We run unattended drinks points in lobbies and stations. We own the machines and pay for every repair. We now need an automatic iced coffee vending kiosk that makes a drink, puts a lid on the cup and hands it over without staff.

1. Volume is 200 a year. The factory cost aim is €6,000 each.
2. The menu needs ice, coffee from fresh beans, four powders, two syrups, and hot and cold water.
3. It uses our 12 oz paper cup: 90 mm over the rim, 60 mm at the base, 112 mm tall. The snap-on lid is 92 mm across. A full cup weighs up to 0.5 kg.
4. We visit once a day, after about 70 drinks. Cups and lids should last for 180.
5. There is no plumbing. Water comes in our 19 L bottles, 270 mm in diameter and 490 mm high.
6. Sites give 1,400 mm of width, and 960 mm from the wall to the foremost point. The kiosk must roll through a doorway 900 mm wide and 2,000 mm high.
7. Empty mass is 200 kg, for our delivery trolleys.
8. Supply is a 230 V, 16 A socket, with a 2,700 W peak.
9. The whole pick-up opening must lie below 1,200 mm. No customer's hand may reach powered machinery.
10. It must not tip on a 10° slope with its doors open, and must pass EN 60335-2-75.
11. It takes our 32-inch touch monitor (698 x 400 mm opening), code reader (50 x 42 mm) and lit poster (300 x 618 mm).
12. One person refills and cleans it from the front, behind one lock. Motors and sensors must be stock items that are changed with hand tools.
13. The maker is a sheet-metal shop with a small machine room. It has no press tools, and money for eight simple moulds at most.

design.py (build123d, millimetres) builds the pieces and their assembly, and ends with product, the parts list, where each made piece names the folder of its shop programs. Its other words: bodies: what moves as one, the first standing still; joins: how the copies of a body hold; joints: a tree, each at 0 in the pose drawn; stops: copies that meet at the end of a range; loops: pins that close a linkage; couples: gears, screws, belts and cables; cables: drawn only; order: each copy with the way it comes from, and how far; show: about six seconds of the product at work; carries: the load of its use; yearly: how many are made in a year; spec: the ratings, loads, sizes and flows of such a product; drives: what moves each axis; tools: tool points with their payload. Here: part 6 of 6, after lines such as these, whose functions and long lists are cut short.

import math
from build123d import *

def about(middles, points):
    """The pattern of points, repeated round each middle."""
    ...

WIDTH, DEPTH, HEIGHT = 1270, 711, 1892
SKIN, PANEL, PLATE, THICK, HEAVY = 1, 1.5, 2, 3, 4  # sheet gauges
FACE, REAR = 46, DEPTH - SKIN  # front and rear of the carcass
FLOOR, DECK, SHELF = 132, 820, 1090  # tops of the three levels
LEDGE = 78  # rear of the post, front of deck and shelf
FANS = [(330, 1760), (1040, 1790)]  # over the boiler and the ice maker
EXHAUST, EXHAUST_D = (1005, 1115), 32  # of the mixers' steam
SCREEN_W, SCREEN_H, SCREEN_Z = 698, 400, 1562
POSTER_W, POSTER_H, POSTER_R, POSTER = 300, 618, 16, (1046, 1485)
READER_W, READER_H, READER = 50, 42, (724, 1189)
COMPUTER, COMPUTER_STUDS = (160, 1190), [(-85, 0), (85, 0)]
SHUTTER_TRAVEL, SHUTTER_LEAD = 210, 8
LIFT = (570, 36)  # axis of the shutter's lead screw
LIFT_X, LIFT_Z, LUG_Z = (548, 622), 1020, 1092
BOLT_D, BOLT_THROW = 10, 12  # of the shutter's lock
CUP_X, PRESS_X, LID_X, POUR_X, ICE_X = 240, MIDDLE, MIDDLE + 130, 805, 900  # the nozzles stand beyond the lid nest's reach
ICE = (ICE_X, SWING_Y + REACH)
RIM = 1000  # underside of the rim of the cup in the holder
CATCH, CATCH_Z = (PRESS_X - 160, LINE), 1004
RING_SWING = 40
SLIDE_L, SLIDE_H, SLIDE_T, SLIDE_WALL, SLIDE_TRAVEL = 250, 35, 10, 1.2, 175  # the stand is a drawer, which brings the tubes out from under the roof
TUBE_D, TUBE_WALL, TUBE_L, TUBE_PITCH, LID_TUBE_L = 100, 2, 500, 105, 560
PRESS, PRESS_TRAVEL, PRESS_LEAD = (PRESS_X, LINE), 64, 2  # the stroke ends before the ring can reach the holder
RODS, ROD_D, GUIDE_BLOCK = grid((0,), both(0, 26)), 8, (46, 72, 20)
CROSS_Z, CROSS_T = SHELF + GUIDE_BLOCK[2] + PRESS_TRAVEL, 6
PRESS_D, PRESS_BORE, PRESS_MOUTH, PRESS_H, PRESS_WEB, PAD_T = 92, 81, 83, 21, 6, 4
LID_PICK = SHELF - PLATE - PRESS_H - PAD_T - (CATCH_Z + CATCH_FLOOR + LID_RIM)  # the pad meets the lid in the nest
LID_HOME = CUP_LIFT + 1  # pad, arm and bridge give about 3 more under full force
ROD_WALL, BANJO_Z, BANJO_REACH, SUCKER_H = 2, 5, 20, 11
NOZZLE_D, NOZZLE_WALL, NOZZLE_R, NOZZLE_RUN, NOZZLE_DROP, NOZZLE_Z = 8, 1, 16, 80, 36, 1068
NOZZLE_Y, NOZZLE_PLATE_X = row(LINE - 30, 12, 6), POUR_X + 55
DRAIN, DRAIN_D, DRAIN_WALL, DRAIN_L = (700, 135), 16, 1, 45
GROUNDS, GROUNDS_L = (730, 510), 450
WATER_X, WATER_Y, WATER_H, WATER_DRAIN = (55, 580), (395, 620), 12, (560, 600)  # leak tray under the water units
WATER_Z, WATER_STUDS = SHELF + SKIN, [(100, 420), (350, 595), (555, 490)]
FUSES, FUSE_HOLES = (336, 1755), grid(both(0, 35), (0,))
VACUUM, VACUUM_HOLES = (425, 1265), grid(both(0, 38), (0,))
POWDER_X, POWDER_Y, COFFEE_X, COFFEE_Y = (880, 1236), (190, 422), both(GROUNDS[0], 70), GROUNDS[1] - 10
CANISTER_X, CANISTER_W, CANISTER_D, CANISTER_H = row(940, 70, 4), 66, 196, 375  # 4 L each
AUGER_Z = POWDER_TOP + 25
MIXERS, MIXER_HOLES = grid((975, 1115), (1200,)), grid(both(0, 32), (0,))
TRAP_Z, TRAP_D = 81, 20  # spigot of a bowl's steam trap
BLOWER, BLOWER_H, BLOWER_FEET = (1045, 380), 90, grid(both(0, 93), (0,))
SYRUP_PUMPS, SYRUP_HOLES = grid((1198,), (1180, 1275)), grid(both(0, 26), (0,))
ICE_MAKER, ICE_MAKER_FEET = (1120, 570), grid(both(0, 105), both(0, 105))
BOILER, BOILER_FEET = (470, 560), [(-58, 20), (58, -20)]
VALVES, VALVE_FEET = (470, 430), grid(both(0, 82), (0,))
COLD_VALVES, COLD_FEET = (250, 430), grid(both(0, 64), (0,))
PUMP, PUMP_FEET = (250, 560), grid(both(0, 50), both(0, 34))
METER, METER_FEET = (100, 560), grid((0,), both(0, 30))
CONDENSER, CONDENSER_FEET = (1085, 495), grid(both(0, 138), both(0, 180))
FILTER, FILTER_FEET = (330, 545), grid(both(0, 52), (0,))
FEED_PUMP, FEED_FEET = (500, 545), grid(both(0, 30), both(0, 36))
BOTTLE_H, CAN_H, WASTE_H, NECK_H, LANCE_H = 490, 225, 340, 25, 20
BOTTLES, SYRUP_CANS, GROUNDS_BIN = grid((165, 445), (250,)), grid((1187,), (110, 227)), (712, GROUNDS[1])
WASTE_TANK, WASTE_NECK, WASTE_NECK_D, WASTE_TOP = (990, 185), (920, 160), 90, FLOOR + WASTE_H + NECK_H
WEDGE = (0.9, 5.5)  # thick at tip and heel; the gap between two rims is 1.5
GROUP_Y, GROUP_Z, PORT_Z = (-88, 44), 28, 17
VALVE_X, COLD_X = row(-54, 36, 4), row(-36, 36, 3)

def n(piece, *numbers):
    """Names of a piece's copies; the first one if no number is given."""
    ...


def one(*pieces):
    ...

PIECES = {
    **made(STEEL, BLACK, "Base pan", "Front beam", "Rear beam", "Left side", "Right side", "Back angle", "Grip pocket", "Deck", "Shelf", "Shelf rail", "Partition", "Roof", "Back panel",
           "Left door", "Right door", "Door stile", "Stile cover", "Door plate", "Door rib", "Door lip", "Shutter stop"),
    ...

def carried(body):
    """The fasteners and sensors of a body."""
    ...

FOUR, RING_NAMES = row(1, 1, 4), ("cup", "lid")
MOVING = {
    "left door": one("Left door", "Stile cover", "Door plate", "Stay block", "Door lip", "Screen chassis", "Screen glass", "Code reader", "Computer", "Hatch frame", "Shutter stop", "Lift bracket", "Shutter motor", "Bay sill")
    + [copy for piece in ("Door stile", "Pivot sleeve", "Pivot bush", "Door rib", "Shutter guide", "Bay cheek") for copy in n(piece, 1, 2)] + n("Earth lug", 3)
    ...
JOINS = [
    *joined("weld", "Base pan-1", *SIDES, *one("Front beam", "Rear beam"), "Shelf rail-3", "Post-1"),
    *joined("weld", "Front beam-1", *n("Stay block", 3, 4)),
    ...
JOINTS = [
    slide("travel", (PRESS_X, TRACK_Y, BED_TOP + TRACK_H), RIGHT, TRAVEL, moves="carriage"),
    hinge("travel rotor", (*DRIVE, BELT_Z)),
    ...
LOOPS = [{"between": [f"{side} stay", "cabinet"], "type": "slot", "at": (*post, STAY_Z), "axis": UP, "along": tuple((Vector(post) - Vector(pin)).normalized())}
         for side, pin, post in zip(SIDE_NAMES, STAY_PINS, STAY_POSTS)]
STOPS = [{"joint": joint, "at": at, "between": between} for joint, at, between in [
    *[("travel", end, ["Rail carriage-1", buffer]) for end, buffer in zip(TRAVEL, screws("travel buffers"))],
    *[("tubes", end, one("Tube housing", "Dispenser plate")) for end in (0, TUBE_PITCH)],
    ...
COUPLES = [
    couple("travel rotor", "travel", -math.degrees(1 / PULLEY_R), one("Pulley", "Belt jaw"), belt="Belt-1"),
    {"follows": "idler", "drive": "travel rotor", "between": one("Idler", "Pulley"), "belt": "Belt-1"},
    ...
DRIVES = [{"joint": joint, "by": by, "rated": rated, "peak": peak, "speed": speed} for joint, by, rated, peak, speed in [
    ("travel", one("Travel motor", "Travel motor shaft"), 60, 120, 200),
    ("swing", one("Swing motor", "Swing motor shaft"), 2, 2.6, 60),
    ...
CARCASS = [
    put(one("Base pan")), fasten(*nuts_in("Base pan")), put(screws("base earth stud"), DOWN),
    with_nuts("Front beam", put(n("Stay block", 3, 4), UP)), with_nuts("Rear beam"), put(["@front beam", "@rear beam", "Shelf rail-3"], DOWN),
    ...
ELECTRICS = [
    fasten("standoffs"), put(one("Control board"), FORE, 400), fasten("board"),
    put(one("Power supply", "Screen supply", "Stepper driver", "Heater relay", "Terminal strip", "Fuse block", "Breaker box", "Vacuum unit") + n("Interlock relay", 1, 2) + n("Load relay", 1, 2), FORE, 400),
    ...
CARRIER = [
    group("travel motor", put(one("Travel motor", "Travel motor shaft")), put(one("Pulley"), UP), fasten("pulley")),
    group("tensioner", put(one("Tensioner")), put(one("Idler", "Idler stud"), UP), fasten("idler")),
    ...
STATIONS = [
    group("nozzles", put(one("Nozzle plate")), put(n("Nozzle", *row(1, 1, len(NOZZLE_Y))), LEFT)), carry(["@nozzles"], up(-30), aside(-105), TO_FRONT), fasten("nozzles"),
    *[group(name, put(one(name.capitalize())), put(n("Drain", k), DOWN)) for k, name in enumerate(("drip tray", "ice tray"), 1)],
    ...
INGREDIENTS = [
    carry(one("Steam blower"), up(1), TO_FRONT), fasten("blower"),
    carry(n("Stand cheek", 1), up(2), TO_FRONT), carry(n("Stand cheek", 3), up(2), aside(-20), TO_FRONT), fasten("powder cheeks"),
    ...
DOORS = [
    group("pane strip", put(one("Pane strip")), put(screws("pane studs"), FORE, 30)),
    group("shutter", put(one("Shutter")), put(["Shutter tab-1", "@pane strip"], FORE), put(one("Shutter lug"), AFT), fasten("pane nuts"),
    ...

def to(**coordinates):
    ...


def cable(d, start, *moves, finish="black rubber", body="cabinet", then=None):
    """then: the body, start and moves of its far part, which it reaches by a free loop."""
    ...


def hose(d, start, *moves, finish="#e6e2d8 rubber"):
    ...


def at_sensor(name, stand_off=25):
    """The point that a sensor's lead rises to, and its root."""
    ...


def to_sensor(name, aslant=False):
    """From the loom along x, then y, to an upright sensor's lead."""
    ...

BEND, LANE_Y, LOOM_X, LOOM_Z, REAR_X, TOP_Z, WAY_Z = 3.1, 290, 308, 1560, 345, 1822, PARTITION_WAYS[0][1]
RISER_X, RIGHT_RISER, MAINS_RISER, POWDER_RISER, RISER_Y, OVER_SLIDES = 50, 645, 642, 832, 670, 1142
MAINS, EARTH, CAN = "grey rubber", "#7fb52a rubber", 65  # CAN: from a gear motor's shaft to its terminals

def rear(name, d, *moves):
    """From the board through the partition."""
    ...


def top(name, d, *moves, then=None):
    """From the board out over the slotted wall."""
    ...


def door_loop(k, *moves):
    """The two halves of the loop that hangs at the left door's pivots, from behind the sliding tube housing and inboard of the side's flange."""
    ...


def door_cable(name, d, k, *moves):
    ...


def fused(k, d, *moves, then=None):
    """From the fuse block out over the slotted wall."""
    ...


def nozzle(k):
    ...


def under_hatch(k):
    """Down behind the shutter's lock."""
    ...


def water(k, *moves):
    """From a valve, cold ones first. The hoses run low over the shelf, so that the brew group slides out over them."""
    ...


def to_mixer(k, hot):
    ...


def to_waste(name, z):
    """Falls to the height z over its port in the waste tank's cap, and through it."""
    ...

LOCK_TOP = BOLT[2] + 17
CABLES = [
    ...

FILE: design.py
    *[cable(4, (VACUUM[0] + 22 - 10 * k, 312, VACUUM[1] - 35), to(z=1170), to(x=474 - 8 * k, y=285), to(y=260), finish="#e6e2d8 rubber",
            then=("press", (x + BANJO_REACH + 8, y, CROSS_Z + CROSS_T + BANJO_Z), to(x=x + BANJO_REACH))) for k, (x, y) in enumerate(about([PRESS], RODS))],
    # of the water units, the brewer and the floats
    rear("valves", 4, to(y=VALVES[1]), to(x=VALVES[0] + VALVE_X[0]), to(z=WATER_Z + 74)),
    rear("cold valves", 4, to(y=COLD_VALVES[1]), to(x=COLD_VALVES[0] + COLD_X[-1]), to(z=WATER_Z + 74)),
    rear("flowmeter", 3, to(y=METER[1]), to(x=METER[0]), to(z=WATER_Z + 62)),
    rear("boiler probe", 3, to(y=BOILER[1] - 16), to(x=BOILER[0]), to(z=WATER_Z + 182)),
    rear("feed pump", 4, to(y=RISER_Y), to(x=124), to(z=FLOOR + 28), to(x=415), to(y=FEED_PUMP[1]), to(x=FEED_PUMP[0] - 55)),
    *[rear(name, 4, to(y=630 + 6 * k), to(x=GROUNDS[0] - 15 + 30 * k), to(z=1200), to(y=GROUNDS[1] + 90)) for k, name in enumerate(("brewer", "brewer switches"))],
    *[rear(f"bottle {k}", 3, to(y=RISER_Y + 5), to(x=108 + 5 * k), to(z=720), to(y=y + 18), to(x=x), to(z=FLOOR + BOTTLE_H + 3)) for k, (x, y) in enumerate(BOTTLES, 1)],
    rear("waste full", 3, to(y=RISER_Y + 10), to(x=90), to(z=770), to(x=WASTE_NECK[0]), to(y=WASTE_NECK[1]), to(z=WASTE_TOP + LANCE_H)),
    # of the ingredient units and fans; none hangs in the bean hopper's way
    top("boiler fan", 3, to(x=660), to(y=696), to(x=FANS[0][0] + 100), to(z=FANS[0][1] + 30), to(x=FANS[0][0] + 60)),
    top("ice fan", 3, to(x=666), to(y=696), to(x=FANS[1][0] - 60)),
    top("steam blower", 3, to(x=POWDER_RISER), to(z=1180), to(x=930), to(y=BLOWER[1], z=SHELF + 50), to(x=BLOWER[0] - 85)),
    top("ice maker", 4, to(x=POWDER_RISER + 4), to(z=1240), to(y=425), to(x=1110), to(y=ICE_MAKER[1] - 114)),
    *[top(f"auger {k}", 4, to(x=POWDER_RISER + 20 + 5 * k), to(z=1445 + 5 * k), to(y=POWDER_Y[1] + 14), to(x=x), to(z=AUGER_Z + CAN)) for k, x in enumerate(CANISTER_X, 1)],
    *[top(f"whipper {k}", 4, to(x=POWDER_RISER + 4 + 4 * k), to(z=z), to(x=x), to(y=POWDER_Y[0] + 65)) for k, (x, z) in enumerate(MIXERS, 1)],
    *[top(f"syrup {k}", 4, to(x=POWDER_RISER + 12 + 4 * k), to(z=1220 + 6 * k), to(x=x), to(z=z), to(y=POWDER_Y[0] + 45)) for k, (x, z) in enumerate(SYRUP_PUMPS, 1)],
    # of the doors and lamps
    door_cable("computer", 4, 0, to(x=COMPUTER[0] - 20), to(z=COMPUTER[1] + 55)),
    door_cable("shutter motor", 5, 1, *under_hatch(0), to(x=640, y=LIFT[1]), to(z=LIFT_Z - 34.5), to(x=LIFT[0] + 26.15)),
    door_cable("shutter shut", 3, 2, *under_hatch(1), *to_sensor("shutter shut")),
    door_cable("shutter open", 3, 3, *under_hatch(2), to(x=650), to(z=1290), to(y=at_sensor("shutter open")[0].Y), to(z=at_sensor("shutter open")[0].Z), *to_sensor("shutter open")),
    door_cable("shutter lock", 4, 6, to(x=262), to(z=LOCK_TOP)),
    *[fused(k, 4, *fixed, then=moving) for k, (fixed, moving) in enumerate([door_loop(4, to(x=110), to(z=SCREEN_Z - 219)), door_loop(5, to(x=COMPUTER[0] - 50), to(z=COMPUTER[1] + 55))])],
    fused(2, 4, to(x=1228), to(y=110), to(z=1330), then=("right door", (1228, 12, 1330), to(z=1400), to(x=POSTER[0] + POSTER_W / 2 + 12))),
    cable(3, (FUSES[0] + 20, 308, FUSES[1] - 20), to(z=1660), to(x=340, y=LANE_Y, z=1600), to(z=OVER_SLIDES + 10), to(x=RIGHT_RISER + 18), to(z=1036), to(y=94), to(x=490), to(y=LEDGE - 4), to(z=SHELF - 23)),
    cable(6, (COMPUTER[0] + 50, 20, COMPUTER[1] + 55), to(z=SCREEN_Z - 219), body="left door"),
    cable(4, (COMPUTER[0] + 50, 20, COMPUTER[1] - 55), to(z=820), to(x=READER[0]), to(z=READER[1] - 24), body="left door"),
    # water, from the bottles to the ice maker and the valves; the cold ones are teed off behind the flowmeter, and the feed pump drives them
    *[hose(8, (*bottle, FLOOR + BOTTLE_H + LANCE_H), to(z=680 + 20 * k), to(y=FEED_PUMP[1] - 14), to(x=FEED_PUMP[0] + 50), to(z=FLOOR + 75)) for k, bottle in enumerate(BOTTLES)],
    hose(8, (FEED_PUMP[0] + 50, FEED_PUMP[1] + 14, FLOOR + 75), to(z=FLOOR + 303), to(x=420, y=FILTER[1]), to(x=FILTER[0] + 42)),
    hose(8, (FILTER[0] - 42, FILTER[1], FLOOR + 303), to(x=240), to(y=RISER_Y - 8), to(x=105), to(z=1200), to(x=35), to(y=METER[1]), to(z=WATER_Z + 50), to(x=METER[0] - 34)),
    hose(6, (*FILTER, FLOOR + 320), to(z=700), to(y=RISER_Y - 8), to(x=930), to(z=1330), to(x=1200), to(y=ICE_MAKER[1] + 35)),
    hose(8, (METER[0] + 34, METER[1], WATER_Z + 50), to(x=PUMP[0] - 68)),
    hose(8, (METER[0] + 34, METER[1], WATER_Z + 50), to(x=162), to(y=490), to(x=COLD_VALVES[0], z=SHELF + PORT_Z), to(y=COLD_VALVES[1] + 28)),
    hose(6, (PUMP[0] + 68, PUMP[1], WATER_Z + 50), to(x=BOILER[0] - 62)),
    hose(6, (BOILER[0], BOILER[1] - 62, WATER_Z + 140), to(y=478), to(z=SHELF + PORT_Z), to(y=VALVES[1] + 28)),
    *[water(3 * hot + 1 - k, *to_mixer(k, hot)) for hot in (0, 1) for k in (0, 1)],
    water(6, to(x=GROUNDS[0] - 25), to(y=GROUNDS[1] - 102)),
    # drinks and syrup, to the nozzles
    *[water(3 * hot + 2, to(x=822 - 7 * hot), to(z=1165), to(y=NOZZLE_Y[5]), *nozzle(5)) for hot in (0, 1)],
    hose(8, (GROUNDS[0] + 25, GROUNDS[1] - 102, SHELF + PORT_Z), to(y=382), to(x=807), to(z=1192), to(y=NOZZLE_Y[4]), *nozzle(4)),
    *[hose(8, (x, POWDER_Y[0] - 55, z - 40), to(z=1132 - 10 * k), *nozzle(1 + k)) for k, (x, z) in enumerate(MIXERS)],
    *[hose(6, (x - 9, POWDER_Y[0] - 34, z - 8), to(y=120 - 14 * k), to(z=1108), *nozzle(3 * k)) for k, (x, z) in enumerate(SYRUP_PUMPS)],
    *[hose(6, (*can, FLOOR + CAN_H + NECK_H + LANCE_H), to(z=560), to(x=x + 9, y=130 - 20 * k, z=720), to(z=z - 8), to(y=POWDER_Y[0] - 34))
      for k, (can, (x, z)) in enumerate(zip(SYRUP_CANS[::-1], SYRUP_PUMPS))],
    # steam, from the mixers out through the back
    *[hose(TRAP_D + 2, (x, POWDER_Y[0] + 25, z + TRAP_Z), to(y=BLOWER[1]), to(z=SHELF + BLOWER_H)) for x, z in MIXERS],
    hose(EXHAUST_D, (EXHAUST[0], BLOWER[1] + 60, EXHAUST[1]), to(y=REAR - 25)),
    # drains and refrigerant
    hose(18, (*DRAIN, DECK + SKIN - DRAIN_L), to(z=700), *to_waste("drip tray", 640)),
    hose(18, (*ICE, DECK + SKIN - DRAIN_L), to(z=700), *to_waste("ice tray", 660)),
    hose(18, (*WATER_DRAIN, WATER_Z - DRAIN_L), to(z=980), to(y=655, z=900), to(z=745), to(x=860, z=725), *to_waste("leak tray", 600)),
    hose(6, (BOILER[0] + 45, BOILER[1], WATER_Z + 140), to(x=560), to(y=RISER_Y - 14), to(x=937), to(z=680), to(x=975, y=340, z=620), to(y=110, z=590), *to_waste("safety valve", 570)),
    hose(6, (ICE_MAKER[0] - 85, ICE_MAKER[1] + 40, SHELF + 300), to(z=1345), to(x=949, y=RISER_Y + 12), to(z=660), to(x=985, y=340, z=600), to(y=132, z=570), *to_waste("melt water", 550)),
    hose(6, (ICE_MAKER[0] - 65, ICE_MAKER[1], 1220), to(x=958), to(y=RISER_Y + 8), to(z=450), to(y=CONDENSER[1] + 20), to(x=CONDENSER[0] + 115), to(z=FLOOR + 130), finish="copper"),
    hose(8, (ICE_MAKER[0] - 65, ICE_MAKER[1], 1300), to(x=969), to(y=RISER_Y - 6), to(z=480), to(y=390), to(x=CONDENSER[0] - 40), to(z=FLOOR + 185), finish="copper"),
]


product = {
    "name": "Iced coffee vending kiosk",
    "yearly": 200,
    "pieces": PIECES,
    "bodies": {"cabinet": one("Base pan"), **{body: copies + carried(body) for body, copies in MOVING.items()}},
    "joins": JOINS,
    "joints": JOINTS,
    "stops": STOPS,
    "loops": LOOPS,
    "couples": COUPLES,
    "drives": DRIVES,
    "tools": [{"on": "Arm-1", "at": (*PRESS, RIM), "payload_kg": 0.5}],
    "cables": CABLES,
    "order": [step for stage in (CARCASS, ELECTRICS, CARRIER, STATIONS, INGREDIENTS, DOORS) for steps in stage for step in steps],
    "show": [
        {"move": {"lock": 90}, "seconds": 0.2},
        {"move": {"right door": 105}, "seconds": 0.4},
        {"move": {"left door": 105}, "seconds": 0.4},
        {"move": {"drawer": SLIDE_TRAVEL}, "seconds": 0.4},
        {"move": {"drawer": 0, "travel": CUP_X - PRESS_X}, "seconds": 0.4},
        {"move": {"cup ring": RING_SWING}, "seconds": 0.3},
        {"move": {"cup ring": 0, "travel": ICE_X - PRESS_X}, "seconds": 0.7},
        {"move": {"swing": 180, "tubes": TUBE_PITCH}, "seconds": 0.5},
        {"move": {"swing": 0, "tubes": 0}, "seconds": 0.5},
        {"move": {"travel": POUR_X - PRESS_X, "auger 1": 720, "whipper 1": 1800}, "seconds": 0.4},
        {"move": {"travel": LID_X - CATCH[0]}, "seconds": 0.2},
        {"move": {"lid ring": RING_SWING, "lids": WEDGE[1]}, "seconds": 0.2},
        {"move": {"travel": PRESS_X - CATCH[0], "lid ring": 0, "lids": 0}, "seconds": 0.3},
        {"move": {"press": LID_PICK}, "seconds": 0.25},
        {"move": {"press": 0}, "seconds": 0.25},
        {"move": {"travel": 0}, "seconds": 0.3},
        {"move": {"press": LID_HOME}, "seconds": 0.3},
        {"move": {"press": 0, "left door": 0}, "seconds": 0.4},
        {"move": {"right door": 0}, "seconds": 0.3},
        {"move": {"lock": 0, "bolt": BOLT_THROW}, "seconds": 0.2},
        {"move": {"shutter": SHUTTER_TRAVEL}, "seconds": 0.6},
    ],
    "carries": [{"on": n("Water bottle", 1, 2), "newtons": 380}, {"on": one("Waste tank"), "newtons": 180}, {"on": n("Canister", *FOUR), "newtons": 100}, {"on": n("Finger", 1, 2), "newtons": 80}],
    "spec": {
        "size": (WIDTH, DEPTH, HEIGHT), "grams": 200000, "volts": 230, "watts": 2700, "hot": {"Boiler-1": 95},
        "flows": [{"of": drink, "bar": 0.5, "in": (POUR_X + NOZZLE_RUN - 2, y, NOZZLE_Z), "out": (POUR_X, y, NOZZLE_Z - NOZZLE_DROP + 2), "bore": 5}
                  for drink, y in zip(("syrup", "milk drink", "chocolate", "syrup", "coffee", "cold or hot water"), NOZZLE_Y)]
        + [{"of": "air", "bar": 0.6, "in": (x, y, SHELF - PLATE - PRESS_WEB - 5), "out": (x + BANJO_REACH - 2, y, CROSS_Z + CROSS_T + BANJO_Z), "bore": 1.5} for x, y in about([PRESS], RODS)],
    },
}
